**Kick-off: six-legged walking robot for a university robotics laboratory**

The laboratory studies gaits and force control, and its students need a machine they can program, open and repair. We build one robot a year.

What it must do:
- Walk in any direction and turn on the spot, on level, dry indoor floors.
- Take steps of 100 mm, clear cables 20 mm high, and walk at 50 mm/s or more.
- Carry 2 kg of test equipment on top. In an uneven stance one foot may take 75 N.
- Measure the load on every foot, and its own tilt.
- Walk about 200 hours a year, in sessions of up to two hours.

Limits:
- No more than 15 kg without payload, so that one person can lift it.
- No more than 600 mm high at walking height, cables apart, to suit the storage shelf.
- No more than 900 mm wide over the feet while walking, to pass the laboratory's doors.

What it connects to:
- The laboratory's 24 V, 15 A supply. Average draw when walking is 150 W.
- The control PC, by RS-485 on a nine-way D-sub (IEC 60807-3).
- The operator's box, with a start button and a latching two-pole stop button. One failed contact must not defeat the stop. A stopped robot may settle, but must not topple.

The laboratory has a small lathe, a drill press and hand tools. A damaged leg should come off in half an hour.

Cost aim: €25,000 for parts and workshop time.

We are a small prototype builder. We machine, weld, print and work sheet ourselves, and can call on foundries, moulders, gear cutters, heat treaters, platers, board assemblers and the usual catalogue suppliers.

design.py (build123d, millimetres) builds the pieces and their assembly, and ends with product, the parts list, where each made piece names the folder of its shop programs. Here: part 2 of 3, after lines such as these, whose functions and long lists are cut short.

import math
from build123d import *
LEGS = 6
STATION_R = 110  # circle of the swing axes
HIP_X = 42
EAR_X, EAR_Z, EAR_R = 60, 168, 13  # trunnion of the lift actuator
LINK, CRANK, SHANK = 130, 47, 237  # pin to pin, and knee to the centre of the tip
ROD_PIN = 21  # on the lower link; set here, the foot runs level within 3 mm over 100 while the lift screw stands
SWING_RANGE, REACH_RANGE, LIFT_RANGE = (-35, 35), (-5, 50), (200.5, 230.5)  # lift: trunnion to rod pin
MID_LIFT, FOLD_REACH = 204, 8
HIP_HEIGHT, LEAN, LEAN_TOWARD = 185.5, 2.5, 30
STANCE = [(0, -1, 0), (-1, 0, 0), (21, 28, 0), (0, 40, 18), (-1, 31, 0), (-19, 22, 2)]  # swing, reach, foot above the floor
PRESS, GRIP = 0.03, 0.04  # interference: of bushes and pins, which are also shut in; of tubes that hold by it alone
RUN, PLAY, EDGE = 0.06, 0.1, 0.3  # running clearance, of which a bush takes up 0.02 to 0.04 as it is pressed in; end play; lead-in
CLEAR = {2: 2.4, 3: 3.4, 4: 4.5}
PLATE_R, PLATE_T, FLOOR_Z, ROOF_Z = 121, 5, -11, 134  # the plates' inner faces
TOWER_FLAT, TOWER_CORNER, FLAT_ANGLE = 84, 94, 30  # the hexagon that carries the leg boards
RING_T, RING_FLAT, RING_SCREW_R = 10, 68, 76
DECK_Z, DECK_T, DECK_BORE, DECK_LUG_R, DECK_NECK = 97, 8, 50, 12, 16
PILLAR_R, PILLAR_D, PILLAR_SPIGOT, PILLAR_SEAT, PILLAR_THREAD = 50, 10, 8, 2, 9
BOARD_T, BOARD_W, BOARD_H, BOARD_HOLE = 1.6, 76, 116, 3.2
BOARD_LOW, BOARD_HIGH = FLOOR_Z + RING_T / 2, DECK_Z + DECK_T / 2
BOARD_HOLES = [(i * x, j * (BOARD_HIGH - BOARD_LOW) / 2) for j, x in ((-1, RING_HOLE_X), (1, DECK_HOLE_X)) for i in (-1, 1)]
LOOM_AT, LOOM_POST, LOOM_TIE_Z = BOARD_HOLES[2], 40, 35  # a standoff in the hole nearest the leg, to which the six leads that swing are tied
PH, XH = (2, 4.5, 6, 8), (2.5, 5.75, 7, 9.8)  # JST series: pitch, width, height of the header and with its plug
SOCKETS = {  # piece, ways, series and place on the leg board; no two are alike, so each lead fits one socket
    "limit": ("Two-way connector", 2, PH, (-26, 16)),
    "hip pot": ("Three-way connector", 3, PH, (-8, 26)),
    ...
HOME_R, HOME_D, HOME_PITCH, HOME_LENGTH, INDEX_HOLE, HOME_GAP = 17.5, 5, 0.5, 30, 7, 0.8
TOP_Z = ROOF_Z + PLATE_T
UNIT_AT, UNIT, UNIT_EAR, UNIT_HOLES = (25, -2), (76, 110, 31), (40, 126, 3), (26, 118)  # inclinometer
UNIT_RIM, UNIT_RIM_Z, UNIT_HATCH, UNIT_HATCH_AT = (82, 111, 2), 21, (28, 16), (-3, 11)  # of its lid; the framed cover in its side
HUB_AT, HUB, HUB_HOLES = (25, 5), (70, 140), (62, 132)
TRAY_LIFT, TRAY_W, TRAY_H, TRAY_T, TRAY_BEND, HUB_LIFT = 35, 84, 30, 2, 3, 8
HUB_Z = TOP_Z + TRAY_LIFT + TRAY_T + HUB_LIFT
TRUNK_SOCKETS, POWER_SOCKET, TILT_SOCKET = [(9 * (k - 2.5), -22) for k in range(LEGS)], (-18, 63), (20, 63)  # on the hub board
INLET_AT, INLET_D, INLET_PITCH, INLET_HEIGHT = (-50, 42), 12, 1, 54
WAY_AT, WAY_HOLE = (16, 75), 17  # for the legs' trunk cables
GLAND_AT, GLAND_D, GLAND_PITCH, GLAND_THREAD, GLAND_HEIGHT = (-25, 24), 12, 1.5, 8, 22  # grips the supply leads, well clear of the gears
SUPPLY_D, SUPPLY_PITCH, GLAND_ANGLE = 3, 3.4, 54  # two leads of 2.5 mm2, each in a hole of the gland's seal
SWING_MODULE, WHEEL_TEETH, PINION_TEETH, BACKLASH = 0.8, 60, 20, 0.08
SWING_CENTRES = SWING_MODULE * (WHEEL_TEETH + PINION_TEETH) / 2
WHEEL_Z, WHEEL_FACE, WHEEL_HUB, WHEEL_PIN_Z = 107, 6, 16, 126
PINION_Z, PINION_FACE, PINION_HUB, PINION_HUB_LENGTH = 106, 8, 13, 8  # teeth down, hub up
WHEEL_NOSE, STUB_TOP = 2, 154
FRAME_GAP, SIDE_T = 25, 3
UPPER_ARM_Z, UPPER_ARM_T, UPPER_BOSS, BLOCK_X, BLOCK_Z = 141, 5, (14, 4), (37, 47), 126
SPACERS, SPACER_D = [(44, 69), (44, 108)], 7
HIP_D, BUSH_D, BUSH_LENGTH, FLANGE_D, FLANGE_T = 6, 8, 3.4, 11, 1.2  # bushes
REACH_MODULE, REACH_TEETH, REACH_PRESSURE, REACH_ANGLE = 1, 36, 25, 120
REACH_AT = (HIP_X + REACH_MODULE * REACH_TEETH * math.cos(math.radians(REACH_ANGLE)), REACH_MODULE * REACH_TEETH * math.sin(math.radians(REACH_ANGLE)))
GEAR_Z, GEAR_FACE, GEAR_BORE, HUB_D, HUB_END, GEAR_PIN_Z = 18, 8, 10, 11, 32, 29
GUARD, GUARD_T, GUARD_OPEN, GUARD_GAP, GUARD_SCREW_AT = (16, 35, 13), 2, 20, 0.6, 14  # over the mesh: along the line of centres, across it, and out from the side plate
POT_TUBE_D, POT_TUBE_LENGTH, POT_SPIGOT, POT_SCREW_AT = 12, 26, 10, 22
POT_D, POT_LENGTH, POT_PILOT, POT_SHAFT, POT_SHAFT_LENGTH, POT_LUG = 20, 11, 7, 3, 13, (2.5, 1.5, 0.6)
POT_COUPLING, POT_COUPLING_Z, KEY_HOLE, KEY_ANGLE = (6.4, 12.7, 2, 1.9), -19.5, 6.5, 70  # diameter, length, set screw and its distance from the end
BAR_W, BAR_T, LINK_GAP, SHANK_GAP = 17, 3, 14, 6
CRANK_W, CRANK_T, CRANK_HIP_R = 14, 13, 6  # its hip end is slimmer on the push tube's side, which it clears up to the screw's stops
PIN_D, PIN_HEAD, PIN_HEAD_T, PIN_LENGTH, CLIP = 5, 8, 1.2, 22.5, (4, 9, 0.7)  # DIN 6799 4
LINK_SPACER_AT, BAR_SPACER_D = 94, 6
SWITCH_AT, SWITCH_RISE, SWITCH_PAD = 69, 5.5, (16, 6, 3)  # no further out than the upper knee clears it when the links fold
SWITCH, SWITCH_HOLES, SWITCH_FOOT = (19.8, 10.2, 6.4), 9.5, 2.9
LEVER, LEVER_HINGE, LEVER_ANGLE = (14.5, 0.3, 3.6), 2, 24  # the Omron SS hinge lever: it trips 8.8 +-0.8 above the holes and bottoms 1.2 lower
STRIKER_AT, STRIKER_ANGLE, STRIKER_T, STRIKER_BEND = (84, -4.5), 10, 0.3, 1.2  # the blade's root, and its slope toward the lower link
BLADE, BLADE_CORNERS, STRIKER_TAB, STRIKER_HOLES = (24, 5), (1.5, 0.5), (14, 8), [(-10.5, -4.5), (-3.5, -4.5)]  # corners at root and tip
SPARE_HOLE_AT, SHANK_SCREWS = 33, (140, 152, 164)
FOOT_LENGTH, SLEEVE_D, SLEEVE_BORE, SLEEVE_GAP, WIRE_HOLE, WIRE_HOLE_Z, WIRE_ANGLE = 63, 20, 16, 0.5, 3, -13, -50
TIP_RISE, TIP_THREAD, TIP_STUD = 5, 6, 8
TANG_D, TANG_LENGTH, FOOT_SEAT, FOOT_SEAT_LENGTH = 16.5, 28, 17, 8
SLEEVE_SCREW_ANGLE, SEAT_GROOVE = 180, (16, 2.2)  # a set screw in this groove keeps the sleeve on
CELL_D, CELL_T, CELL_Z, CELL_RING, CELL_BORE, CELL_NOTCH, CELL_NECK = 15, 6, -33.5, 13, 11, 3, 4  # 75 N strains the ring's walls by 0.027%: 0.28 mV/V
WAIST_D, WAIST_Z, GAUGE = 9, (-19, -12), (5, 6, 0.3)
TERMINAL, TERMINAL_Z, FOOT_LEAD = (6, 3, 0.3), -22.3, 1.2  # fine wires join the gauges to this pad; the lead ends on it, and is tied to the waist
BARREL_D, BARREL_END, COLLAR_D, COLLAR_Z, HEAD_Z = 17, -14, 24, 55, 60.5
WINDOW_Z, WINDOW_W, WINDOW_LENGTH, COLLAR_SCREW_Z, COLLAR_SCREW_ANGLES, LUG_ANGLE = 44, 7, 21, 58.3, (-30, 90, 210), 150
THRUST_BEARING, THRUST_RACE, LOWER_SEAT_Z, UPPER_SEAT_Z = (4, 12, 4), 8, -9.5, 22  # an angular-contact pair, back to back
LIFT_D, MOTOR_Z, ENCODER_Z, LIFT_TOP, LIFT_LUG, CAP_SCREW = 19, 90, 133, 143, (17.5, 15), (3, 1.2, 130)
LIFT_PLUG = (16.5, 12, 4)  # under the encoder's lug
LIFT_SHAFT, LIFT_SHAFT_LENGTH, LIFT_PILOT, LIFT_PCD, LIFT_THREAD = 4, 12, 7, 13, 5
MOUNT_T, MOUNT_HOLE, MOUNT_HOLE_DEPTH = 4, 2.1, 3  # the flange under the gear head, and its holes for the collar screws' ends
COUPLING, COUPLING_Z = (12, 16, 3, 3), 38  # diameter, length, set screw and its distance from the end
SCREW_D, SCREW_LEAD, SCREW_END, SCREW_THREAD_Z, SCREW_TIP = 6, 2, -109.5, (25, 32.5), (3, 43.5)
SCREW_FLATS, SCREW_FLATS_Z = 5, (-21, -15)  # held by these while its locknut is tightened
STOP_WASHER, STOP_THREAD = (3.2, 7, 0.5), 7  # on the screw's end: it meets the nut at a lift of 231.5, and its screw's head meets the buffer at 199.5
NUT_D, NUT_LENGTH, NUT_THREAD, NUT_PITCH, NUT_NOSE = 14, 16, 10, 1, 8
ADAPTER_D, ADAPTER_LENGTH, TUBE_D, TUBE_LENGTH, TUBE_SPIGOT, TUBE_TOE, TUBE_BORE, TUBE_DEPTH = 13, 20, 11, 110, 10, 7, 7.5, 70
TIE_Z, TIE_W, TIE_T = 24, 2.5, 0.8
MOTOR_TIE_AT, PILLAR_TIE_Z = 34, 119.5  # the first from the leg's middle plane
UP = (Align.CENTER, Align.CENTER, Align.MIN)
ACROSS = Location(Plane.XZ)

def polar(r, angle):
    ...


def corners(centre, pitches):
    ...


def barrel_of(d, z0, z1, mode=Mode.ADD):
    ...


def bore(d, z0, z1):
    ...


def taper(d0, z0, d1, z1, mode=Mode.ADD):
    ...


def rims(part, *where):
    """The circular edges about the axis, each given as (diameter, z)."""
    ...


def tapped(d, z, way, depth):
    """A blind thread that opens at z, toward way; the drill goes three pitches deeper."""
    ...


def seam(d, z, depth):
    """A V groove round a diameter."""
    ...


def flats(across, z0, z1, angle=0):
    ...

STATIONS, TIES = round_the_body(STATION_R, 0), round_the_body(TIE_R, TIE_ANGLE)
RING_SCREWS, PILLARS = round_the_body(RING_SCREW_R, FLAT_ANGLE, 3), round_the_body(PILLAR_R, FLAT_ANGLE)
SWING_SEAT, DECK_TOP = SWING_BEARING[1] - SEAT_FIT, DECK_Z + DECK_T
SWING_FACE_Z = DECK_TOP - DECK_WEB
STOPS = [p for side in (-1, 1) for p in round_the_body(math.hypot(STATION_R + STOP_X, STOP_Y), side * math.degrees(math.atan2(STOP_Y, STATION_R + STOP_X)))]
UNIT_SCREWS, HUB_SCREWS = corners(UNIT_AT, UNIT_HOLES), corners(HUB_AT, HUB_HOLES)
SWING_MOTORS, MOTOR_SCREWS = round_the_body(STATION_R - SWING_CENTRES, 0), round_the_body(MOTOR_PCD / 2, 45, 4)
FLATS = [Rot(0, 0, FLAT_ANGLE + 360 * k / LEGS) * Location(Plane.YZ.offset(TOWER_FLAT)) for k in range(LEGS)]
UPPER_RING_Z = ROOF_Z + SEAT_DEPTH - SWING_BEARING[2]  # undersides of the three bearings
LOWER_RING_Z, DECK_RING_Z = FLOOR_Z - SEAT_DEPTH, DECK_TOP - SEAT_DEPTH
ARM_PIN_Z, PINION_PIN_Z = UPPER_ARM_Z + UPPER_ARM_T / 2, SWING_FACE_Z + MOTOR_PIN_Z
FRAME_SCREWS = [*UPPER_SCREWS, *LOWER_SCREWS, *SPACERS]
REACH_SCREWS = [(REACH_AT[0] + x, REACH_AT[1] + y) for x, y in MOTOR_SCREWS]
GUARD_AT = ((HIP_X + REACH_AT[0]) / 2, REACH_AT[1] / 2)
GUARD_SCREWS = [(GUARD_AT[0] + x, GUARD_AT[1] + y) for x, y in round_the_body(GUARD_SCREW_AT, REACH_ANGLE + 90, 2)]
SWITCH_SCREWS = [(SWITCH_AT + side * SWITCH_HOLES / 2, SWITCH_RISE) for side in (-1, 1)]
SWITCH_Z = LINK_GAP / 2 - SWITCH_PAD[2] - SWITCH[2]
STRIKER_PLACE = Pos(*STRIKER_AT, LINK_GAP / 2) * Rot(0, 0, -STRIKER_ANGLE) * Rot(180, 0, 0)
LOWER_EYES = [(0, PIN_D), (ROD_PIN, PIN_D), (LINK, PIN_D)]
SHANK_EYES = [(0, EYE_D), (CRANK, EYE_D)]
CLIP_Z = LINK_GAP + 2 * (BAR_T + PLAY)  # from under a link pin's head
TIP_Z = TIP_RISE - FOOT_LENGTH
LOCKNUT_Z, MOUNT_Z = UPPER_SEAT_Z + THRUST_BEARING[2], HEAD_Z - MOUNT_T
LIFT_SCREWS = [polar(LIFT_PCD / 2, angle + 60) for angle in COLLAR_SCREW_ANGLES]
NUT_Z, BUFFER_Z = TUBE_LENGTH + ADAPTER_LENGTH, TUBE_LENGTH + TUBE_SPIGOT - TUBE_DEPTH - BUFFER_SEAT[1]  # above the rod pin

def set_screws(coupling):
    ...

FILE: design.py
def make_lift_motor():
    with BuildPart() as part:
        barrel_of(LIFT_D, MOTOR_Z, LIFT_TOP)
        fillet(rims(part, (LIFT_D, LIFT_TOP)), 0.8)
        seam(LIFT_D, ENCODER_Z, 0.3)
        with Locations(Pos(0, 0, ENCODER_Z + 0.5) * Rot(0, 0, LUG_ANGLE)):
            Box(*LIFT_LUG, LIFT_TOP - ENCODER_Z - 2, align=(Align.MIN, Align.CENTER, Align.MIN))
            Box(*LIFT_PLUG, align=(Align.MIN, Align.CENTER, Align.MAX))
        with Locations(Pos(0, 0, CAP_SCREW[2]) * Rot(0, 0, LUG_ANGLE) * Rot(0, -90, 0)):  # head of the encoder's screw
            barrel_of(CAP_SCREW[0], 0, LIFT_D / 2 + CAP_SCREW[1])
    return part.part


def make_ball_screw():  # ball track left off
    shoulder = LOWER_SEAT_Z - THRUST_BEARING[2]
    with BuildPart() as part:
        barrel_of(SCREW_D, SCREW_END, shoulder)
        barrel_of(THRUST_BEARING[0], shoulder, SCREW_THREAD_Z[1])
        barrel_of(SCREW_TIP[0], SCREW_THREAD_Z[1], SCREW_TIP[1])
        chamfer(rims(part, (SCREW_D, SCREW_END), (SCREW_TIP[0], SCREW_TIP[1])), EDGE)
        tapped(3, SCREW_END, -1, STOP_THREAD)
        flats(SCREW_FLATS, *SCREW_FLATS_Z, 90)
        with Locations((SCREW_TIP[0] / 2 - 0.5, 0, COUPLING_Z - 1)):
            Box(SCREW_D, SCREW_D, COUPLING[1], align=(Align.MIN, Align.CENTER, Align.MIN), mode=Mode.SUBTRACT)
    return part.part


def make_ball_nut():
    with BuildPart() as part:
        barrel_of(NUT_D, 0, NUT_LENGTH)
        barrel_of(NUT_THREAD, -NUT_NOSE, 0)
        chamfer(rims(part, (NUT_D, NUT_LENGTH), (NUT_THREAD, -NUT_NOSE)), 0.6)
        bore(SCREW_D + RUN, -NUT_NOSE, NUT_LENGTH)
    return part.part


def make_pot():
    with BuildPart() as part:
        barrel_of(POT_D, 0, POT_LENGTH)
        fillet(rims(part, (POT_D, POT_LENGTH)), 1)
        seam(POT_D, POT_LENGTH - 3, 0.3)  # of the back cover
        barrel_of(POT_TUBE_D, POT_LENGTH, POT_LENGTH + 1.5)
        with Locations(*[(0, y, POT_LENGTH / 2) for y in (-3, 0, 3)]):  # solder lugs
            Box(POT_D / 2 + POT_LUG[0], *POT_LUG[1:], align=(Align.MAX, Align.CENTER, Align.CENTER))
        barrel_of(BUSH_D - RUN, -POT_PILOT, 0)
        bore(POT_SHAFT + RUN, -POT_PILOT, 0)
    return part.part


def make_pot_shaft():
    with BuildPart() as part:
        barrel_of(POT_SHAFT, -POT_SHAFT_LENGTH, 0)
        chamfer(rims(part, (POT_SHAFT, -POT_SHAFT_LENGTH)), EDGE)
    return part.part


def make_tip():
    with BuildPart() as part:
        with Locations((0, 0, -TIP_RISE)):
            Sphere(SLEEVE_D / 2, arc_size2=0, align=(Align.CENTER, Align.CENTER, Align.MAX))
        barrel_of(SLEEVE_D, -TIP_RISE, 0)
        barrel_of(TIP_THREAD, 0, TIP_STUD)
    return part.part


def make_foil(width, length, t):
    with BuildPart() as part:
        Box(t, width, length, align=(Align.MIN, Align.CENTER, Align.CENTER))
    return part.part


def make_limit_switch():
    """Its screw holes lie on the x axis, and it stands on z = 0."""
    length, height, t = SWITCH
    with BuildPart() as part:
        with BuildSketch():
            with Locations((0, height / 2 - SWITCH_FOOT)):
                RectangleRounded(length, height, 0.8)
            with GridLocations(SWITCH_HOLES, 0, 2, 1):
                Circle(CLEAR[2] / 2, mode=Mode.SUBTRACT)
        extrude(amount=t)
    return part.part


def make_switch_lever():
    length, t, width = LEVER
    with BuildPart() as part:
        with BuildSketch():
            Circle(t)
            Rectangle(length, t, align=(Align.MAX, Align.CENTER))
        extrude(amount=width / 2, both=True)
    return part.part


def make_home_sensor():
    with BuildPart() as part:
        barrel_of(HOME_D, 0, HOME_LENGTH)
        chamfer(part.edges().filter_by(GeomType.CIRCLE), EDGE)
    return part.part


def make_grommet():
    with BuildPart() as part:
        barrel_of(WAY_HOLE + 4, -1.5, PLATE_T + 1.5)
        fillet(part.edges().filter_by(GeomType.CIRCLE), 1)
        bore(WAY_HOLE + 4, 0, PLATE_T)
        barrel_of(WAY_HOLE, 0, PLATE_T)
        bore(WAY_HOLE - 3, -1.5, PLATE_T + 1.5)
    return part.part


def make_gland():
    with BuildPart() as part:
        barrel_of(GLAND_D, -GLAND_THREAD, 5.5)
        with BuildSketch():
            RegularPolygon(7.5, 6, major_radius=False)
        extrude(amount=3.5)
        barrel_of(16.7, 5.5, 17)
        taper(15.9, 17, GLAND_D, GLAND_HEIGHT)
        with GridLocations(SUPPLY_PITCH, 0, 2, 1):
            bore(SUPPLY_D, -GLAND_THREAD, GLAND_HEIGHT)
    return part.part


def make_wire_grommet():
    wall = (SLEEVE_D - SLEEVE_BORE) / 2 + 0.3
    with BuildPart() as part:
        barrel_of(WIRE_HOLE + 2, 0, 0.8)
        barrel_of(WIRE_HOLE, -wall, 0)
        taper(WIRE_HOLE - 0.4, -wall - 0.8, WIRE_HOLE + 0.8, -wall)
        bore(FOOT_LEAD, -wall - 0.8, 0.8)
    return part.part


def make_cable_tie(d, bight):
    """Round a diameter, with a bight of that radius on +x for the leads."""
    with BuildPart() as part:
        with BuildSketch():
            for grow, mode in ((TIE_T, Mode.ADD), (0, Mode.SUBTRACT)):
                Circle(d / 2 + grow, mode=mode)
                with Locations((d / 2 + bight / 3, 0)):
                    Circle(bight + grow, mode=mode)
            with Locations((0, d / 2 + 0.3)):
                Rectangle(4, 3, align=(Align.CENTER, Align.MIN))
        extrude(amount=TIE_W)
    return part.part


def make_foot_tie():
    """Round the element's waist, with the lead under it on one flat and its head on the other."""
    with BuildPart() as part:
        for grow, mode in ((TIE_T, Mode.ADD), (0, Mode.SUBTRACT)):
            with BuildSketch():
                Circle(WAIST_D / 2 + grow)
                Rectangle(CELL_T + 2 * grow, 2 * WAIST_D, mode=Mode.INTERSECT)
                with Locations((CELL_T / 2, 0)):
                    SlotOverall(2 * (FOOT_LEAD + grow), FOOT_LEAD + 2 * grow)
            extrude(amount=TIE_W, mode=mode)
        with Locations((-CELL_T / 2 - 0.3, 0)):
            Box(3, 4, TIE_W, align=(Align.MAX, Align.CENTER, Align.MIN))
    return part.part


def make_inclinometer():
    with BuildPart() as part:
        for (width, length, height), r, z in ((UNIT, 5, 0), (UNIT_EAR, 3, 0), (UNIT_RIM, 6, UNIT_RIM_Z)):
            with BuildSketch(Plane.XY.offset(z)):
                RectangleRounded(width, length, r)
            extrude(amount=height)
        fillet(part.edges().group_by(Axis.Z)[-1], 1.5)
        with BuildSketch(Plane.YZ.offset(UNIT[0] / 2)):
            with Locations(UNIT_HATCH_AT):
                RectangleRounded(*UNIT_HATCH, 2)
                RectangleRounded(UNIT_HATCH[0] - 3, UNIT_HATCH[1] - 3, 1, mode=Mode.SUBTRACT)
        extrude(amount=1.5)
        with Locations(*corners((0, 0), UNIT_HOLES)):
            bore(CLEAR[4], 0, UNIT_EAR[2])
    return part.part


def make_power_inlet():  # socket and screwed-on plug as one piece
    with BuildPart() as part:
        barrel_of(INLET_D, -PLATE_T - 4, 0)
        with BuildSketch():
            RegularPolygon(8, 6, major_radius=False)
        extrude(amount=4)
        barrel_of(12, 4, 18)
        barrel_of(14, 18, 38)
        with PolarLocations(7, 12):  # flutes of the grip
            bore(1.6, 20, 36)
        taper(12, 38, 8, INLET_HEIGHT)
    return part.part


def make_connector(ways, series=PH):
    # A shrouded header and its plug, keyed by a rib in a slot. The plug pulls out, but both are drawn as one piece
    pitch, width, height, mated = series
    length = pitch * (ways + 1)
    with BuildPart() as part:
        Box(length, width, height, align=UP)
        with Locations((0, width / 2, 2)):
            Box(pitch, 0.8, height, align=UP, mode=Mode.SUBTRACT)
        Box(length - 1.2, width - 1.2, mated, align=UP)
    return part.part


def make_tether_socket():
    """Right-angle D-sub 9 (IEC 60807-3), its flange on y = 0."""
    with BuildPart() as part:
        Box(31, 12, 12.5, align=(Align.CENTER, Align.MIN, Align.MIN))
        with Locations((0, 0, 6.25)):
            Box(17, 6, 8, align=(Align.CENTER, Align.MAX, Align.CENTER))
    return part.part


def make_tether_plug():  # jack screws left off
    """Its hood lets the cable out on +x."""
    with BuildPart() as part:
        with BuildSketch() as hood:
            Rectangle(34, 32, align=(Align.CENTER, Align.MAX))
            chamfer(hood.vertices().group_by(Axis.Y)[0].sort_by(Axis.X)[0], 14)
        extrude(amount=8, both=True)
        fillet(part.edges().filter_by(Axis.Z, reverse=True), 1.5)
        with BuildSketch():  # seam between its halves
            add(hood.sketch)
            offset(amount=-0.4, mode=Mode.SUBTRACT)
        extrude(amount=0.2, both=True, mode=Mode.SUBTRACT)
        with Locations((-9, -11), (9, -11)):  # their two screws
            bore(5.5, 6, 8)
            barrel_of(4.5, 6, 7.6)
        with Locations(Pos(0, -22, 0) * Rot(0, 90, 0)):
            barrel_of(10, 10, 22)
        Box(17, 6, 8 - PRESS, align=(Align.CENTER, Align.MAX, Align.CENTER), mode=Mode.SUBTRACT)
    return part.part


# ---- Kinematics
BODY = Pos(0, 0, HIP_HEIGHT) * Rot(0, 0, LEAN_TOWARD) * Rot(0, LEAN, 0) * Rot(0, 0, -LEAN_TOWARD)
FLIP, ALONG_X, ALONG_Y = Rot(180, 0, 0), Rot(0, 90, 0), Rot(-90, 0, 0)  # turn z to -z, to +x and to +y


def point(frame, *at):
    return [round(v, 4) for v in (frame * Pos(*at)).position]


def way(frame, *along):
    return [round(v, 6) for v in ((frame * Pos(*along)).position - frame.position).normalized()]


def solve(error, low, high):
    for _ in range(40):
        middle = (low + high) / 2
        low, high = (middle, high) if error(low) * error(middle) > 0 else (low, middle)
    return low


def actuator(reach, hip):
    """Length and outward lean of the lift actuator. reach: the crank from plumb; hip: the links from level."""
    (crank_x, crank_z), (link_x, link_z) = polar(CRANK, reach - 90), polar(ROD_PIN, hip)
    out, down = HIP_X + crank_x + link_x - EAR_X, EAR_Z - crank_z - link_z
    return math.hypot(out, down), math.degrees(math.atan2(out, down))


def leg_frames(k, swing, reach, hip):
    length, lean = actuator(reach, hip)
    f = {"body": BODY * Rot(0, 0, 360 * k / LEGS)}
    f["station"] = f["body"] * Pos(STATION_R, 0, 0)
    f["pillar"] = f["body"] * Rot(0, 0, FLAT_ANGLE) * Pos(PILLAR_R, 0, 0)
    f["board"] = BODY * FLATS[k] * Pos(0, (BOARD_LOW + BOARD_HIGH) / 2)
    f["swing motor"] = f["station"] * Pos(-SWING_CENTRES, 0, 0) * Rot(0, 0, 180 / PINION_TEETH - swing * WHEEL_TEETH / PINION_TEETH)
    f["frame"] = f["station"] * Rot(0, 0, swing)
    f["side"] = f["frame"] * ACROSS
    f["crank"] = f["side"] * Pos(HIP_X, 0) * Rot(0, 0, reach - 90)
    f["reach motor"] = f["side"] * Pos(*REACH_AT) * Rot(0, 0, 180 / REACH_TEETH - reach - 90)
    f["upper link"] = f["side"] * Pos(HIP_X, 0) * Rot(0, 0, hip)
    f["lower link"] = f["crank"] * Pos(CRANK, 0) * Rot(0, 0, hip - reach + 90)
    f["lever"] = f["lower link"] * Pos(SWITCH_AT + SWITCH[0] / 2 - LEVER_HINGE, SWITCH_RISE + SWITCH[1] - SWITCH_FOOT + LEVER[1], SWITCH_Z + SWITCH[2] / 2) * Rot(0, 0, -LEVER_ANGLE)
    f["shank"] = f["upper link"] * Pos(LINK, 0) * Rot(0, 0, reach - 90 - hip)
    f["foot"] = f["shank"] * Pos(SHANK - FOOT_LENGTH, 0) * Rot(0, -90, 0)
    f["barrel"] = f["screw"] = f["frame"] * Pos(EAR_X, 0, EAR_Z) * Rot(0, -lean, 0)
    f["rod"] = f["barrel"] * Pos(0, 0, -length)
    return f


def hip_for(k, swing, reach, height):
    """The links' angle that holds the tip so high above the floor."""
    bearing, (shank_x, shank_z) = 360 * k / LEGS - LEAN_TOWARD, polar(SHANK, reach - 90)

    def error(hip):
        link_x, link_z = polar(LINK, hip)
        downhill = polar(STATION_R, bearing)[0] + polar(HIP_X + link_x + shank_x, bearing + swing)[0]
        return HIP_HEIGHT + polar(link_z + shank_z, LEAN)[0] - polar(downhill, LEAN)[1] - SLEEVE_D / 2 - height

    return solve(error, -50, 70)


POSES = [(swing, reach, hip_for(k, swing, reach, height)) for k, (swing, reach, height) in enumerate(STANCE)]
FRAMES = [leg_frames(k, *pose) for k, pose in enumerate(POSES)]
LINK_OF = {"body": "body", "station": "body", "pillar": "body", "board": "body", "side": "frame", "foot": "shank"}  # every other frame is a link of its own

# ---- Where the copies stand: on the body once, and at each leg station as (frame, place)
FRAME_OUT, LINK_OUT, SHANK_OUT = FRAME_GAP / 2 + SIDE_T, LINK_GAP / 2 + BAR_T, SHANK_GAP / 2 + BAR_T
HUB_FRAME = Pos(*HUB_AT, HUB_Z)
ON_BODY = {
    "Bottom plate": [Pos(0, 0, FLOOR_Z - PLATE_T)],
    "Top plate": [Pos(0, 0, ROOF_Z)],
    "Board ring": [Pos(0, 0, FLOOR_Z)],
    "Ring screw": [Pos(*p, FLOOR_Z + RING_T) for p in RING_SCREWS],
    "Motor deck": [Pos(0, 0, DECK_Z)],
    "Deck pillar": [Pos(*p, DECK_TOP) for p in PILLARS],
    "Pillar screw": [Pos(*p, TOP_Z) for p in PILLARS],
    "Deck screw": [Pos(*p, DECK_Z) * FLIP for p in PILLARS],
    "Post": [Pos(*p, (FLOOR_Z + ROOF_Z) / 2) for p in TIES[:-1]],
    "Red post": [Pos(*TIES[-1], (FLOOR_Z + ROOF_Z) / 2)],
    "Lower tie nut": [Pos(*p, FLOOR_Z - PLATE_T) * FLIP for p in TIES],
    "Upper tie nut": [Pos(*p, TOP_Z) for p in TIES],
    "Swing stop screw": [Pos(*p, TOP_Z) for p in STOPS],
    "Grommet": [Pos(*WAY_AT, ROOF_Z)],
    "Cable gland": [Pos(*GLAND_AT, TOP_Z) * Rot(0, 0, GLAND_ANGLE)],
    "Inclinometer": [Pos(*UNIT_AT, TOP_Z)],
    "Inclinometer screw": [Pos(*p, TOP_Z + UNIT_EAR[2]) for p in UNIT_SCREWS],
    "Tray post": [Pos(*p, TOP_Z) for p in HUB_SCREWS],
    "Tray": [Pos(*HUB_AT, TOP_Z + TRAY_LIFT)],
    "Hub spacer": [Pos(*p, HUB_Z - HUB_LIFT) for p in HUB_SCREWS],
    "Hub board": [HUB_FRAME],
    "Hub screw": [Pos(*p, HUB_Z + BOARD_T) for p in HUB_SCREWS],
    "Hub connector": [HUB_FRAME * Pos(*p, BOARD_T) * Rot(0, 0, 90) for p in TRUNK_SOCKETS],
    "Tilt connector": [HUB_FRAME * Pos(*TILT_SOCKET, BOARD_T)],
    "Tether socket": [HUB_FRAME * Pos(0, -HUB[1] / 2 - TRAY_T, BOARD_T)],
    "Tether plug": [HUB_FRAME * Pos(0, -HUB[1] / 2 - TRAY_T, BOARD_T + 6.25)],
    "Power inlet": [Pos(*INLET_AT, TOP_Z)],
}
WIRE_WAY = Rot(0, 0, WIRE_ANGLE) * Pos(SLEEVE_D / 2, 0, WIRE_HOLE_Z) * ALONG_X
CONNECTORS = {piece: (ways, series) for piece, ways, series, _ in SOCKETS.values()}
SWING_RINGS, THRUST_RINGS = (LOWER_RING_Z, UPPER_RING_Z, DECK_RING_Z), (LOWER_SEAT_Z - THRUST_BEARING[2], UPPER_SEAT_Z)
POT_COUPLING_PLACE = Pos(0, 0, POT_COUPLING_Z) * FLIP
GEAR_FRAMES = ("crank", "reach motor")
PINS = [("upper link", LINK), *[("lower link", x) for x, _ in LOWER_EYES]]
LINKS = ("lower link", "upper link")
ON_LEG = {
    "Leg board": [("board", Pos())],
    **{piece: [("board", Pos(*at, BOARD_T))] for piece, _, _, at in SOCKETS.values()},
    "Pillar tie": [("pillar", Pos(0, 0, PILLAR_TIE_Z - TIE_W / 2) * Rot(0, 0, 90))],
    "Board screw": [("board", Pos(*p, BOARD_T)) for p in BOARD_HOLES if p != LOOM_AT],
    "Loom post": [("board", Pos(*LOOM_AT, BOARD_T))],
    "Loom tie": [("board", Pos(*LOOM_AT, LOOM_TIE_Z - TIE_W / 2) * Rot(0, 0, -90))],
    "Swing bearing outer": [("station", Pos(0, 0, z)) for z in SWING_RINGS],
    "Swing bearing inner": [("frame", Pos(0, 0, z)) for z in SWING_RINGS],
    "Swing gearmotor": [("station", Pos(-SWING_CENTRES, 0, SWING_FACE_Z))],
    "Swing motor shaft": [("swing motor", Pos(0, 0, SWING_FACE_Z))],
    "Swing motor screw": [("station", Pos(x - SWING_CENTRES, y, DECK_TOP)) for x, y in MOTOR_SCREWS],
    "Swing pinion": [("swing motor", Pos(0, 0, PINION_Z))],
    "Pinion pin": [("swing motor", Pos(0, -6, PINION_PIN_Z) * ALONG_Y)],
    "Home sensor": [("station", Pos(-HOME_R, 0, WHEEL_Z + WHEEL_FACE + HOME_GAP))],
    "Sensor nut": [("station", Pos(-HOME_R, 0, TOP_Z))],
    "Swing wheel": [("frame", Pos(0, 0, WHEEL_Z))],
    "Upper stub": [("frame", Pos())],
    "Lower stub": [("frame", Pos())],
    "Arm pin": [("frame", Pos(0, -12, ARM_PIN_Z) * ALONG_Y)],
    "Cross pin": [("frame", Pos(0, -7, WHEEL_PIN_Z) * ALONG_Y)],
    "Hip pin": [("crank", Pos(0, -CRANK_W / 2, 0) * ALONG_Y)],
    "Hub pin": [(f, Pos(0, -5, GEAR_PIN_Z) * ALONG_Y) for f in GEAR_FRAMES],
    "Upper arm": [("frame", Pos())],
    "Lower arm": [("frame", Pos())],
    "Gear side plate": [("side", Pos(0, 0, FRAME_GAP / 2))],
    "Motor side plate": [("side", Pos(0, 0, -FRAME_OUT))],
    "Frame spacer": [("side", Pos(*p, -FRAME_GAP / 2)) for p in SPACERS],
    "Frame screw": [("side", turn * Pos(x, side * y, FRAME_OUT)) for side, turn in ((1, Pos()), (-1, FLIP)) for x, y in FRAME_SCREWS],
    "Flanged bush": [*[("side", Pos(*p) * turn * Pos(0, 0, FRAME_GAP / 2)) for p in ((HIP_X, 0), (EAR_X, EAR_Z)) for turn in (Pos(), FLIP)],
                     *[("upper link", turn * Pos(0, 0, -LINK_OUT)) for turn in (FLIP, Pos())]],
    "Reach gearmotor": [("side", Pos(*REACH_AT, FRAME_GAP / 2) * Rot(0, 0, 90))],
    "Reach motor shaft": [("reach motor", Pos(0, 0, FRAME_GAP / 2))],
    "Reach motor screw": [("side", Pos(*p, FRAME_OUT)) for p in REACH_SCREWS],
    "Reach gear": [(f, Pos(0, 0, GEAR_Z)) for f in GEAR_FRAMES],
    "Gear hub": [(f, Pos(0, 0, GEAR_Z)) for f in GEAR_FRAMES],
    "Gear guard": [("side", Pos(*GUARD_AT, FRAME_OUT) * Rot(0, 0, REACH_ANGLE))],
    "Guard screw": [("side", Pos(*p, FRAME_OUT + GUARD[2])) for p in GUARD_SCREWS],
    "Hip shaft": [("crank", Pos())],
    "Crank": [("crank", Pos(0, 0, -CRANK_T / 2))],
    "Pot tube": [("side", Pos(HIP_X, 0, -FRAME_OUT) * FLIP)],
    "Pot set screw": [("side", Pos(HIP_X + (BUSH_D - RUN) / 2 + 2, 0, -FRAME_OUT - POT_SCREW_AT) * ALONG_X)],
    "Potentiometer": [("side", Pos(HIP_X, 0, -FRAME_OUT - POT_TUBE_LENGTH) * FLIP)],
    "Pot shaft": [("crank", Pos(0, 0, -FRAME_OUT - POT_TUBE_LENGTH) * FLIP)],
    "Pot coupling": [("crank", POT_COUPLING_PLACE)],
    "Pot coupling screw": [("crank", POT_COUPLING_PLACE * Pos(POT_SHAFT / 2 + 2, 0, z) * ALONG_X) for z in set_screws(POT_COUPLING)],
    "Upper bar": [("upper link", Pos(0, 0, LINK_GAP / 2))],
    "Tapped upper bar": [("upper link", Pos(0, 0, -LINK_OUT))],
    "Lower bar": [("lower link", Pos(0, 0, LINK_GAP / 2))],
    "Tapped lower bar": [("lower link", Pos(0, 0, -LINK_OUT))],
    "Link spacer": [(f, Pos(LINK_SPACER_AT, 0, -LINK_GAP / 2)) for f in LINKS],
    "Link screw": [(f, Pos(LINK_SPACER_AT, 0, LINK_OUT)) for f in LINKS],
    "Link pin": [(f, Pos(x, 0, LINK_OUT) * FLIP) for f, x in PINS],
    "Pin clip": [(f, Pos(x, 0, LINK_OUT - CLIP_Z - CLIP[2]) * Rot(0, 0, 90)) for f, x in PINS],
    "Eye bush": [("crank", Pos(CRANK, 0)), ("rod", ALONG_Y)],
    "Knee bush": [("shank", Pos(x, 0)) for x, _ in SHANK_EYES],
    "Switch pad": [("lower link", Pos(SWITCH_AT, SWITCH_RISE, SWITCH_Z + SWITCH[2]))],
    "Limit switch": [("lower link", Pos(SWITCH_AT, SWITCH_RISE, SWITCH_Z))],
    "Switch lever": [("lever", Pos())],
    "Switch screw": [("lower link", Pos(*p, SWITCH_Z) * FLIP) for p in SWITCH_SCREWS],
    "Striker": [("upper link", STRIKER_PLACE)],
    "Striker screw": [("upper link", STRIKER_PLACE * Pos(*p, STRIKER_T)) for p in STRIKER_HOLES],
    "Link tie": [("lower link", Pos(LINK_SPACER_AT, 0, -TIE_W / 2) * Rot(0, 0, -90))],
    "Motor tie": [("side", Pos(*REACH_AT, -MOTOR_TIE_AT - TIE_W / 2) * Rot(0, 0, 180))],
    "Shank bar": [("shank", Pos(0, 0, SHANK_GAP / 2))],
    "Tapped shank bar": [("shank", Pos(0, 0, -SHANK_OUT))],
    "Shank spacer": [("shank", Pos(SHANK_SCREWS[0], 0, -SHANK_GAP / 2))],
    "Shank screw": [("shank", Pos(x, 0, SHANK_OUT)) for x in SHANK_SCREWS],
    "Foot element": [("foot", Pos())],
    "Strain gauge": [("foot", Rot(0, 0, a) * Pos(CELL_RING / 2, 0, CELL_Z)) for a in (90, -90)],

    "Gauge terminal": [("foot", Pos(CELL_T / 2, 0, TERMINAL_Z))],
    "Foot tie": [("foot", Pos(0, 0, WAIST_Z[0]))],
    "Foot sleeve": [("foot", Pos())],
    "Sleeve set screw": [("foot", Rot(0, 0, SLEEVE_SCREW_ANGLE) * Pos(SEAT_GROOVE[0] / 2 + 2, 0, -FOOT_SEAT_LENGTH / 2) * ALONG_X)],
    "Wire grommet": [("foot", WIRE_WAY)],
    "Foot tip": [("foot", Pos(0, 0, TIP_Z))],
    "Barrel": [("barrel", Pos())],
    "Trunnion pin": [("barrel", ACROSS)],
    "Thrust bearing outer": [("barrel", Pos(0, 0, z)) for z in THRUST_RINGS],
    "Thrust bearing inner": [("screw", Pos(0, 0, z)) for z in THRUST_RINGS],
    "Ball screw": [("screw", Pos())],
    "Bearing spacer": [("screw", Pos(0, 0, LOWER_SEAT_Z))],
    "Bearing locknut": [("screw", Pos(0, 0, LOCKNUT_Z))],
    "Stop washer": [("screw", Pos(0, 0, SCREW_END) * FLIP)],
    "Stop screw": [("screw", Pos(0, 0, SCREW_END - STOP_WASHER[2]) * FLIP)],
    "Coupling": [("screw", Pos(0, 0, COUPLING_Z))],
    "Coupling set screw": [("screw", Pos(d / 2 - 0.5 + 4, 0, COUPLING_Z + z) * ALONG_X) for d, z in zip((SCREW_TIP[0], LIFT_SHAFT), set_screws(COUPLING))],
    "Lift gearhead": [("barrel", Pos())],
    "Lift motor": [("barrel", Pos())],
    "Lift motor shaft": [("screw", Pos(0, 0, HEAD_Z) * FLIP)],
    "Motor flange": [("barrel", Pos(0, 0, MOUNT_Z))],
    "Flange screw": [("barrel", Pos(*p, MOUNT_Z) * FLIP) for p in LIFT_SCREWS],
    "Collar screw": [("barrel", Rot(0, 0, a) * Pos(LIFT_D / 2 - MOUNT_HOLE_DEPTH + 8, 0, COLLAR_SCREW_Z) * ALONG_X) for a in COLLAR_SCREW_ANGLES],
    "Cable tie": [("barrel", Pos(0, 0, TIE_Z) * Rot(0, 0, LUG_ANGLE))],
    "Ball nut": [("rod", Pos(0, 0, NUT_Z))],
    "Nut adapter": [("rod", Pos(0, 0, TUBE_LENGTH))],
    "Push tube": [("rod", Pos())],
    "Stop buffer": [("rod", Pos(0, 0, BUFFER_Z))],
}


def placed(name, piece):
    places = [BODY * p for p in ON_BODY[name]] if name in ON_BODY else [f[frame] * p for f in FRAMES for frame, p in ON_LEG[name]]
    return [place * piece for place in places]


def copies(name, k=None, *which):
    """The names of a piece's copies: all of them, or those of leg k, or the ones picked from these."""
    each = len(ON_BODY.get(name) or ON_LEG[name])
    if k is None:
        return [f"{name}-{i + 1}" for i in range(each * (LEGS if name in ON_LEG else 1))]
    return [f"{name}-{k * each + i + 1}" for i in which or range(each)]


def one(name, k=0, i=0):
    return copies(name, k, i)[0]


def link(frame, k):
    name = LINK_OF.get(frame, frame)
    return name if name == "body" else f"{name} {k + 1}"


# ---- Joints and drives
def leg_joints(k):
    f, (swing, reach, hip), n = FRAMES[k], POSES[k], k + 1
    length = actuator(reach, hip)[0]

    def joint(name, on, moves, **more):
        axis = f["side"] if name == "trunnion" else f[moves]
        return {"name": f"{name} {n}", "type": "hinge", "on": link(on, k), "moves": link(moves, k), "at": point(f[moves], 0, 0, DECK_Z if on == "body" else 0), "axis": way(axis, 0, 0, 1), **more}

    return [
        joint("swing", "body", "frame", range=[end - swing for end in SWING_RANGE]),
        joint("swing motor", "body", "swing motor"),
        joint("reach", "frame", "crank", range=[end - reach for end in REACH_RANGE], after={f"lift {n}": round(MID_LIFT - length, 2)}),
        joint("reach motor", "frame", "reach motor"),
        joint("hip", "frame", "upper link"),
        joint("knee", "upper link", "shank"),
        joint("crank pin", "crank", "lower link"),
        joint("lever", "lower link", "lever", range=[0, LEVER_ANGLE]),
        joint("trunnion", "frame", "barrel"),
        joint("lift", "barrel", "rod", type="slide", axis=way(f["rod"], 0, 0, -1), range=[round(end - length, 2) for end in LIFT_RANGE], after={f"reach {n}": FOLD_REACH - reach}),
        joint("screw", "barrel", "screw"),
    ]


def leg_loops(k):
    f = FRAMES[k]["lower link"]
    return [{"between": [link("lower link", k), link(other, k)], "at": point(f, x, 0), "axis": way(f, 0, 0, 1)} for other, x in (("shank", LINK), ("rod", ROD_PIN))]


def leg_couples(k):
    n = k + 1
    return [
        {"follows": f"swing motor {n}", "drive": f"swing {n}", "ratio": -WHEEL_TEETH / PINION_TEETH, "between": [one("Swing pinion", k), one("Swing wheel", k)]},
        {"follows": f"reach motor {n}", "drive": f"reach {n}", "ratio": -1, "between": copies("Reach gear", k, 1, 0)},
        {"follows": f"screw {n}", "drive": f"lift {n}", "ratio": 360 / SCREW_LEAD, "between": [one("Ball screw", k), one("Ball nut", k)], "unit": True},
    ]


# Swing: 11.5 mN m at 6000 rpm through 198:1 and the 3:1 spur stage at 55% is 3.7 N m and 60 degrees a second, 14 N of traction at each foot.
#   The teeth push with 155 N, 8 mm from the head's face: 1.2 N m on its bearings, and 1.6 at the current limit. The pinion's pin carries 250 N a side.
# Reach: 6.5 mN m at 6000 rpm through 600:1 at 55% is 2.1 N m and 60 degrees a second. With 75 N on the foot it holds 1.3 N m at most.
#   Its glass-filled nylon teeth carry 31 MPa at the rating and 62 MPa at the current limit; they break at about 110.
#   That is 28 N along the floor. There is no slip clutch, so the robot is for a level floor and must not be shoved. Unpowered, the head runs back at about 1 N m.
# Lift: 11 mN m at 10500 rpm through 26:1 at 81% and the 2 mm ball screw at 90% is 650 N, and 15 mm a second under the walking load.
#   The pantograph asks 5.8 to 6.6 times the foot's load of it: 320 N for 15 kg on three feet, 520 N with the pins' friction for 75 N on one.
#   Each of the screw's bearings may carry 1100 N along its axis. It homes at low duty on the buffer at 199.5, where the robot rests without power.
#   Run in at full speed, the buffer gives 0.5 mm at 900 N, with 0.6 N m on the coupling; 0.04 of the drive's 0.23 N m frees it again.
def leg_drives(k):
    n = k + 1
    return [
        {"joint": f"swing {n}", "by": [one("Swing gearmotor", k), one("Swing motor shaft", k)], "rated": 3.5, "peak": 4.5, "speed": 60},
        {"joint": f"reach {n}", "by": [one("Reach gearmotor", k), one("Reach motor shaft", k)], "rated": 2, "peak": 4, "speed": 60},
        {"joint": f"lift {n}", "by": [one("Lift gearhead", k), one("Lift motor shaft", k)], "rated": 600, "peak": 700, "speed": 15},
    ]


PINNED = [  # each spring pin grips in its hub and in its shaft
    ("Arm pin", 0, "Upper arm", "Upper stub"), ("Cross pin", 0, "Swing wheel", "Upper stub"), ("Pinion pin", 0, "Swing pinion", "Swing motor shaft"),
    ("Hip pin", 0, "Crank", "Hip shaft"), ("Hub pin", 0, "Gear hub", "Hip shaft"), ("Hub pin", 1, "Gear hub", "Reach motor shaft"),
]


# The inner rings are push fits, size on size, that a mallet parts
# Set screws, collar, flange and stop screws, the lower stub, the ball nut's nose and the screws of frame and links go in with threadlocker, which is not drawn
def leg_joins(k):
    pressed = [
        *[("Swing bearing outer", i, plate, None) for i, plate in enumerate(("Bottom plate", "Top plate", "Motor deck"))],
        ("Swing bearing inner", 0, "Lower stub", 0), ("Swing bearing inner", 1, "Upper stub", 0), ("Swing bearing inner", 2, "Upper stub", 0),
        *[pair for pin, i, hub, shaft in PINNED for pair in ((pin, i, hub, i), (pin, i, shaft, 0))],
        *[("Flanged bush", i, host, 0) for i, host in enumerate(("Gear side plate", "Pot tube", "Gear side plate", "Motor side plate", "Upper bar", "Tapped upper bar"))],
        ("Pot tube", 0, "Motor side plate", 0), ("Eye bush", 0, "Crank", 0), ("Eye bush", 1, "Push tube", 0),
        *[("Link pin", i, "Lower bar" if i else "Upper bar", 0) for i in range(len(PINS))],
        *[pair for i in (0, 1) for pair in (("Gear hub", i, "Reach gear", i), ("Knee bush", i, "Shank bar", 0), ("Knee bush", i, "Tapped shank bar", 0),
                                            ("Thrust bearing outer", i, "Barrel", 0), ("Thrust bearing inner", i, "Ball screw", 0))],
        ("Trunnion pin", 0, "Barrel", 0), ("Push tube", 0, "Nut adapter", 0), ("Stop buffer", 0, "Push tube", 0),
    ]
    soldered = [[copy, one("Leg board", k), "solder"] for name in CONNECTORS for copy in copies(name, k)]
    return [*soldered, *[[one(a, k, i), one(b) if j is None else one(b, k, j), "press"] for a, i, b, j in pressed],
            *[[foil, one("Foot element", k), "glue"] for foil in copies("Strain gauge", k) + copies("Gauge terminal", k)],
            *[[one(tie, k), one(host, k), "tie"] for tie, host in (("Cable tie", "Barrel"), ("Link tie", "Link spacer"), ("Motor tie", "Reach gearmotor"),
                                                                  ("Foot tie", "Foot element"), ("Loom tie", "Loom post"))],
            [one("Pillar tie", k), copies("Deck pillar")[k], "tie"]]


# ---- Order of assembly
def put(names, frame=None, along=(0, 0, 1), travel=30):
    return {"put": names, "from": way(frame, *along), "travel": travel} if frame else {"put": names}


def steer(names, frame, *moves):
    return {"put": names, "path": [[round(v * math.hypot(*move), 4) for v in way(frame, *move)] for move in moves]}


def group(name, *steps):
    return {"group": name, "steps": list(steps)}


DOWN, OUT = (0, 0, -1), (1, 0, 0)


def leg_order(k):
    f, n = FRAMES[k], k + 1
    c = lambda name, *which: copies(name, k, *which)
    side, foot, barrel = f["side"], f["foot"], f["barrel"]
    thrust = lambda i: c("Thrust bearing outer", i) + c("Thrust bearing inner", i)
    bushed = lambda name, bush, along: group(f"{name} {n}", put(c(name)), put(c("Flanged bush", bush), side, along, 8))
    return [
        group(
            f"leg {n}",
            group(f"upper link {n}", put(c("Upper bar")), put(c("Flanged bush", 4) + c("Link pin", 0), side)),
            put([f"@upper link {n}"]),
            group(f"crank {n}", put(c("Crank")), put(c("Eye bush", 0), side, travel=16), put(c("Hip shaft"), side, travel=45), put(c("Hip pin"), f["crank"], (0, 1, 0), 20)),
            put([f"@crank {n}"], side, DOWN, 50),
            group(
                f"shank {n}",
                put(c("Tapped shank bar")),
                put(c("Knee bush") + c("Shank spacer"), side, travel=8),
                group(f"foot {n}", put(c("Foot element")), put(c("Strain gauge", 0), foot, (0, 1, 0), 10), put(c("Strain gauge", 1), foot, (0, -1, 0), 10),
                      put(c("Gauge terminal"), foot, OUT, 10), {"put": c("Foot tie"), "in_place": "tied"},
                      put(c("Foot sleeve"), foot, DOWN, 62), put(c("Sleeve set screw"), foot, (*polar(1, SLEEVE_SCREW_ANGLE), 0), 5),
                      put(c("Wire grommet"), foot * WIRE_WAY, travel=6), put(c("Foot tip"), foot, DOWN, 12)),
                put([f"@foot {n}"], foot, DOWN, 32),
                put(c("Shank bar"), side, travel=8),
                put(c("Shank screw"), side, travel=15),
            ),
            put([f"@shank {n}"], side, DOWN, 24),
            put(c("Striker"), f["upper link"], (0, 1, 0), 20),
            put(c("Striker screw"), side, DOWN, 6),
            group(
                f"actuator {n}",
                put(c("Barrel")),
                put(c("Trunnion pin"), side, travel=28),
                put(thrust(0), barrel, DOWN, 8),
                put(c("Ball screw") + c("Ball nut"), barrel, DOWN, 60),
                put(c("Bearing spacer"), barrel, travel=72),
                put(thrust(1), barrel, travel=42),
                put(c("Bearing locknut"), barrel, travel=38),
                put(c("Stop washer"), barrel, DOWN, 4),
                put(c("Stop screw"), barrel, DOWN, 8),
                put(c("Coupling"), barrel, travel=26),
                group(f"lift motor {n}", put(c("Lift gearhead") + c("Lift motor") + c("Lift motor shaft")), put(c("Motor flange"), barrel, DOWN, 14), put(c("Flange screw"), barrel, DOWN, 10)),
                put([f"@lift motor {n}"], barrel, travel=20),
                *[put(c("Collar screw", i), barrel, (*polar(1, angle), 0), 10) for i, angle in enumerate(COLLAR_SCREW_ANGLES)],
                put(c("Coupling set screw"), barrel, OUT, 10),
                group(f"rod {n}", put(c("Push tube")), put(c("Eye bush", 1), side, travel=16), put(c("Stop buffer"), barrel, travel=78), put(c("Nut adapter"), barrel, travel=14)),
                put([f"@rod {n}"], barrel, DOWN, 50),
                {"put": c("Cable tie"), "in_place": "tied"},
            ),
            group(f"lower link {n}", put(c("Lower bar")), put(c("Link pin", 1, 2, 3), side), put(c("Switch pad"), side, DOWN, 4),
                  put(c("Limit switch") + c("Switch lever"), side, DOWN, 8), put(c("Switch screw"), side, DOWN, 14)),
            put([f"@lower link {n}"], side, travel=26),
            put([f"@actuator {n}"], side, DOWN, 40),
            put(c("Link spacer"), side, DOWN, 24),
            bushed("Tapped upper bar", 5, DOWN),
            put([f"@Tapped upper bar {n}"], side, DOWN, 30),
            put(c("Tapped lower bar"), side, DOWN, 8),
            put(c("Link screw"), side, travel=22),
            put(c("Pin clip", 0), f["upper link"], (0, -1, 0), 10),
            put(c("Pin clip", 1, 2, 3), f["lower link"], (0, -1, 0), 10),
            group(f"gear side {n}", put(c("Gear side plate")), put(c("Flanged bush", 0, 2) + c("Upper arm") + c("Lower arm") + c("Frame spacer"), side, DOWN, 8),
                  put(c("Frame screw", *range(len(FRAME_SCREWS))), side, travel=10)),
            put([f"@gear side {n}"], side, travel=50),
            group(f"motor side {n}", put(c("Motor side plate")), put(c("Pot tube"), side, DOWN, 8), put(c("Flanged bush", 1, 3), side, travel=8)),
            put([f"@motor side {n}"], side, DOWN, 26),
            put(c("Frame screw")[len(FRAME_SCREWS):], side, DOWN, 10),
            put(c("Reach gearmotor") + c("Reach motor shaft"), side, DOWN, 52),
            put(c("Reach motor screw"), side, travel=10),
            *[step for i, frame in enumerate(GEAR_FRAMES) for step in (
                group(f"gear {n}.{i + 1}", put(c("Reach gear", i)), put(c("Gear hub", i), side, travel=10)),
                put([f"@gear {n}.{i + 1}"], side, travel=18),
                put(c("Hub pin", i), f[frame], (0, 1, 0), 16))],
            put(c("Gear guard"), side, travel=20),
            put(c("Guard screw"), side, travel=20),
            group(f"pot {n}", put(c("Potentiometer") + c("Pot shaft")), put(c("Pot coupling"), side, travel=6), put(c("Pot coupling screw", 1), f["crank"], OUT, 4)),
            put([f"@pot {n}"], side, DOWN, 24),
            put(c("Pot set screw"), side, OUT, 6),
            put(c("Pot coupling screw", 0), f["crank"], OUT, 6),
            {"put": c("Link tie") + c("Motor tie"), "in_place": "tied"},
        ),
        steer([f"@leg {n}"], f["station"], (0, 0, STUB_TOP + 0.5 - UPPER_ARM_Z), (60, 0, 0)),
        put(c("Lower stub"), BODY, DOWN, 22),
        put(c("Arm pin"), f["frame"], (0, 1, 0), 26),
    ]


def board_order(k):
    board, name = FRAMES[k]["board"], f"board {k + 1}"
    return [
        group(name, put(copies("Leg board", k)), put([copy for piece in CONNECTORS for copy in copies(piece, k)], board, travel=18)),
        put([f"@{name}"], board, travel=40),
        put(copies("Board screw", k, 2) + copies("Loom post", k), board, travel=10),
    ]


def spindle_order(k):
    name = f"spindle {k + 1}"
    return [
        group(name, put(copies("Upper stub", k)), put(copies("Swing wheel", k), BODY, DOWN, 34), put(copies("Cross pin", k), FRAMES[k]["frame"], (0, 1, 0), 20)),
        put([f"@{name}"], BODY, travel=25),
    ]


def order():
    swing_bearings = lambda i, along: [put(copies("Swing bearing outer", k, i) + copies("Swing bearing inner", k, i), BODY, along, 8) for k in range(LEGS)]
    return [
        put(copies("Bottom plate")),
        *swing_bearings(0, (0, 0, 1)),
        put(copies("Board ring"), BODY, travel=12),
        put(copies("Ring screw"), BODY, travel=18),
        put(copies("Post") + copies("Red post"), BODY, travel=20),
        put(copies("Lower tie nut"), BODY, DOWN, 10),
        group(
            "tower",
            put(copies("Motor deck")),
            *swing_bearings(2, (0, 0, 1)),
            put(copies("Deck pillar"), BODY, travel=8),
            put(copies("Deck screw"), BODY, DOWN, 14),
            *[put(copies("Swing gearmotor", k) + copies("Swing motor shaft", k), BODY, DOWN, 24) for k in range(LEGS)],
            put(copies("Swing motor screw"), BODY, travel=16),
            put(copies("Swing pinion"), BODY, travel=18),
            *[put(copies("Pinion pin", k), f["swing motor"], (0, 1, 0), 14) for k, f in enumerate(FRAMES)],
            *for_all_legs(spindle_order),
            *for_all_legs(board_order),
            {"put": copies("Pillar tie"), "in_place": "tied"},
            group(
                "top",
                put(copies("Top plate")),
                *swing_bearings(1, DOWN),
                put(copies("Home sensor") + copies("Power inlet") + copies("Cable gland"), BODY, travel=20),
                put(copies("Sensor nut"), BODY, travel=14),
                put(copies("Grommet"), BODY, travel=10),
            ),
            put(["@top"], BODY, travel=36),
            put(copies("Pillar screw"), BODY, travel=12),
        ),
        put(["@tower"], BODY, travel=160),
        put(copies("Upper tie nut"), BODY, travel=10),
        *[put(copies("Board screw", k, 0, 1), f["board"], travel=10) for k, f in enumerate(FRAMES)],
        *for_all_legs(leg_order),
        {"put": copies("Loom tie"), "in_place": "tied"},
        put(copies("Swing stop screw"), BODY, travel=14),
        put(copies("Inclinometer"), BODY, travel=180),
        put(copies("Inclinometer screw"), BODY, travel=10),
        put(copies("Tray post"), BODY, travel=36),
        put(copies("Tray"), BODY, travel=140),
        put(copies("Hub spacer"), BODY, travel=30),
        group("hub", put(copies("Hub board")), put(copies("Hub connector") + copies("Tilt connector") + copies("Tether socket"), BODY, travel=18)),
        put(["@hub"], BODY, travel=130),
        put(copies("Hub screw"), BODY, travel=10),
        put(copies("Tether plug"), BODY, (0, -1, 0), 8),
    ]


# ---- Show
STRIDE, STEP_HEIGHT, WALK_OUT, TURN = 55, 35, 255, 19


def targets(k, swing, out, height):
    """The three drives' values for a foot that stands so far out from its swing axis. On the body's low side the lift's range cuts the step short."""
    reach, hip = FOLD_REACH, 0
    for _ in range(6):
        hip = hip_for(k, swing, reach, height)
        reach = math.degrees(math.asin((out - HIP_X - polar(LINK, hip)[0]) / SHANK))
    values = (swing - POSES[k][0], reach - POSES[k][1], max(actuator(reach, hip)[0], LIFT_RANGE[0] + 0.1) - actuator(*POSES[k][1:])[0])
    return {f"{name} {k + 1}": round(v, 1) for name, v in zip(("swing", "reach", "lift"), values)}


def gait(phase, lifted, turning=False):
    """A moment of the tripod gait: one tripod at phase (-1 to 1) of its stroke, the other opposite; lifted: the tripod that is in the air."""
    move = {}
    for k in range(LEGS):
        stroke = phase * (-1) ** k
        dx, dy = polar(STRIDE * stroke, -90 - 360 * k / LEGS)
        swing, out = (TURN * stroke, WALK_OUT) if turning else (math.degrees(math.atan2(dy, WALK_OUT + dx)), math.hypot(WALK_OUT + dx, dy))
        move |= targets(k, swing, out, STEP_HEIGHT if k % 2 == lifted else 0)
    return {"move": move, "seconds": 0.8}


def show():
    return [gait(0, 0), gait(1, None), gait(0, 1), gait(-1, None), gait(0, 0, True), gait(1, None, True), gait(0, 1, True), gait(-1, None, True)]


# ---- Cables
# Supply: 24 V, 15 A from a bench supply, by a twisted pair of 1.5 mm2 to the power inlet, and by two leads of 2.5 mm2 on to the hub board's 10 A main fuse.
#   Motor rail: 24 V, 9.4 A at peak, through two relay channels in series on the hub and a 2.5 A fuse for each leg. Each channel has a pole of the operator's
#   latching stop button and a core of its own, one on the coils' plus side and one on the minus side, and either cuts all eighteen drives.
#   The relays hold themselves in from the rail, so they stay off when the button is released; no core of the tether carries the unswitched supply.
#   The start button gives them a capacitor's charge, and the rail comes up through 4.7 ohm. If one of the three relays has welded, that capacitor stays too low.
#   At rest the same resistor lies across the rail, and the motors brake the body as it sinks, 35 mm from walking height, onto the screws' buffers.
#   From 27.5 V a clamp on the hub takes up to 16 W of what the motors return.
#   Logic rail: 24 V, 0.5 A, fused on the hub and not switched. Each leg board makes 5 V, 1 A from it.
#   The grey tether carries the two buttons' four cores, the RS-485 bus to the PC and the inclinometer's two channels; a five-core trunk takes both rails and the bus to each leg board.
#   The hub biases the bus to idle, and a leg's bus driver is held off while its controller is in reset.
# On each leg board: three DRV8871 bridges, each on a PWM pair of its own and limited to its drive's peak: 0.46 A for swing, 0.4 A for reach, 0.7 A for lift.
#   The controller reads the motor rail and drops its targets while that is down. The limit switch opens into the PWM unit's fault input, which brakes the bridges at once.
#   The swing and reach motors each share a six-core flat cable with their encoder; the lift motor has a pair of leads beside its encoder's cable.
#   The potentiometer, the limit switch, the home sensor and the foot's gauge bridge each have a cable and a keyed plug of their own.
#   The six leads that cross the swing joint flex between the leg's ties (reach: its encoder's clamp) and the loom tie, and lie still from there to their plugs.
#   The foot's lead is tied to the element beside its terminal, and takes a turn round the shank's spacer.
#   There are no holding brakes and no fans.
RISING, FALLING = (0, 0, 1), (0, 0, -1)
LOOM = {"lift encoder": (-2.3, -4.3), "lift motor": (0.3, -3.9), "reach": (2.6, -4.2), "limit": (-1.8, -6.6), "foot": (-0.4, -7.2), "hip pot": (1.4, -6.3)}  # in the tie, from the post's axis


def cable(d, finish, *points):
    return {"d": d, "finish": finish, "through": list(points)}
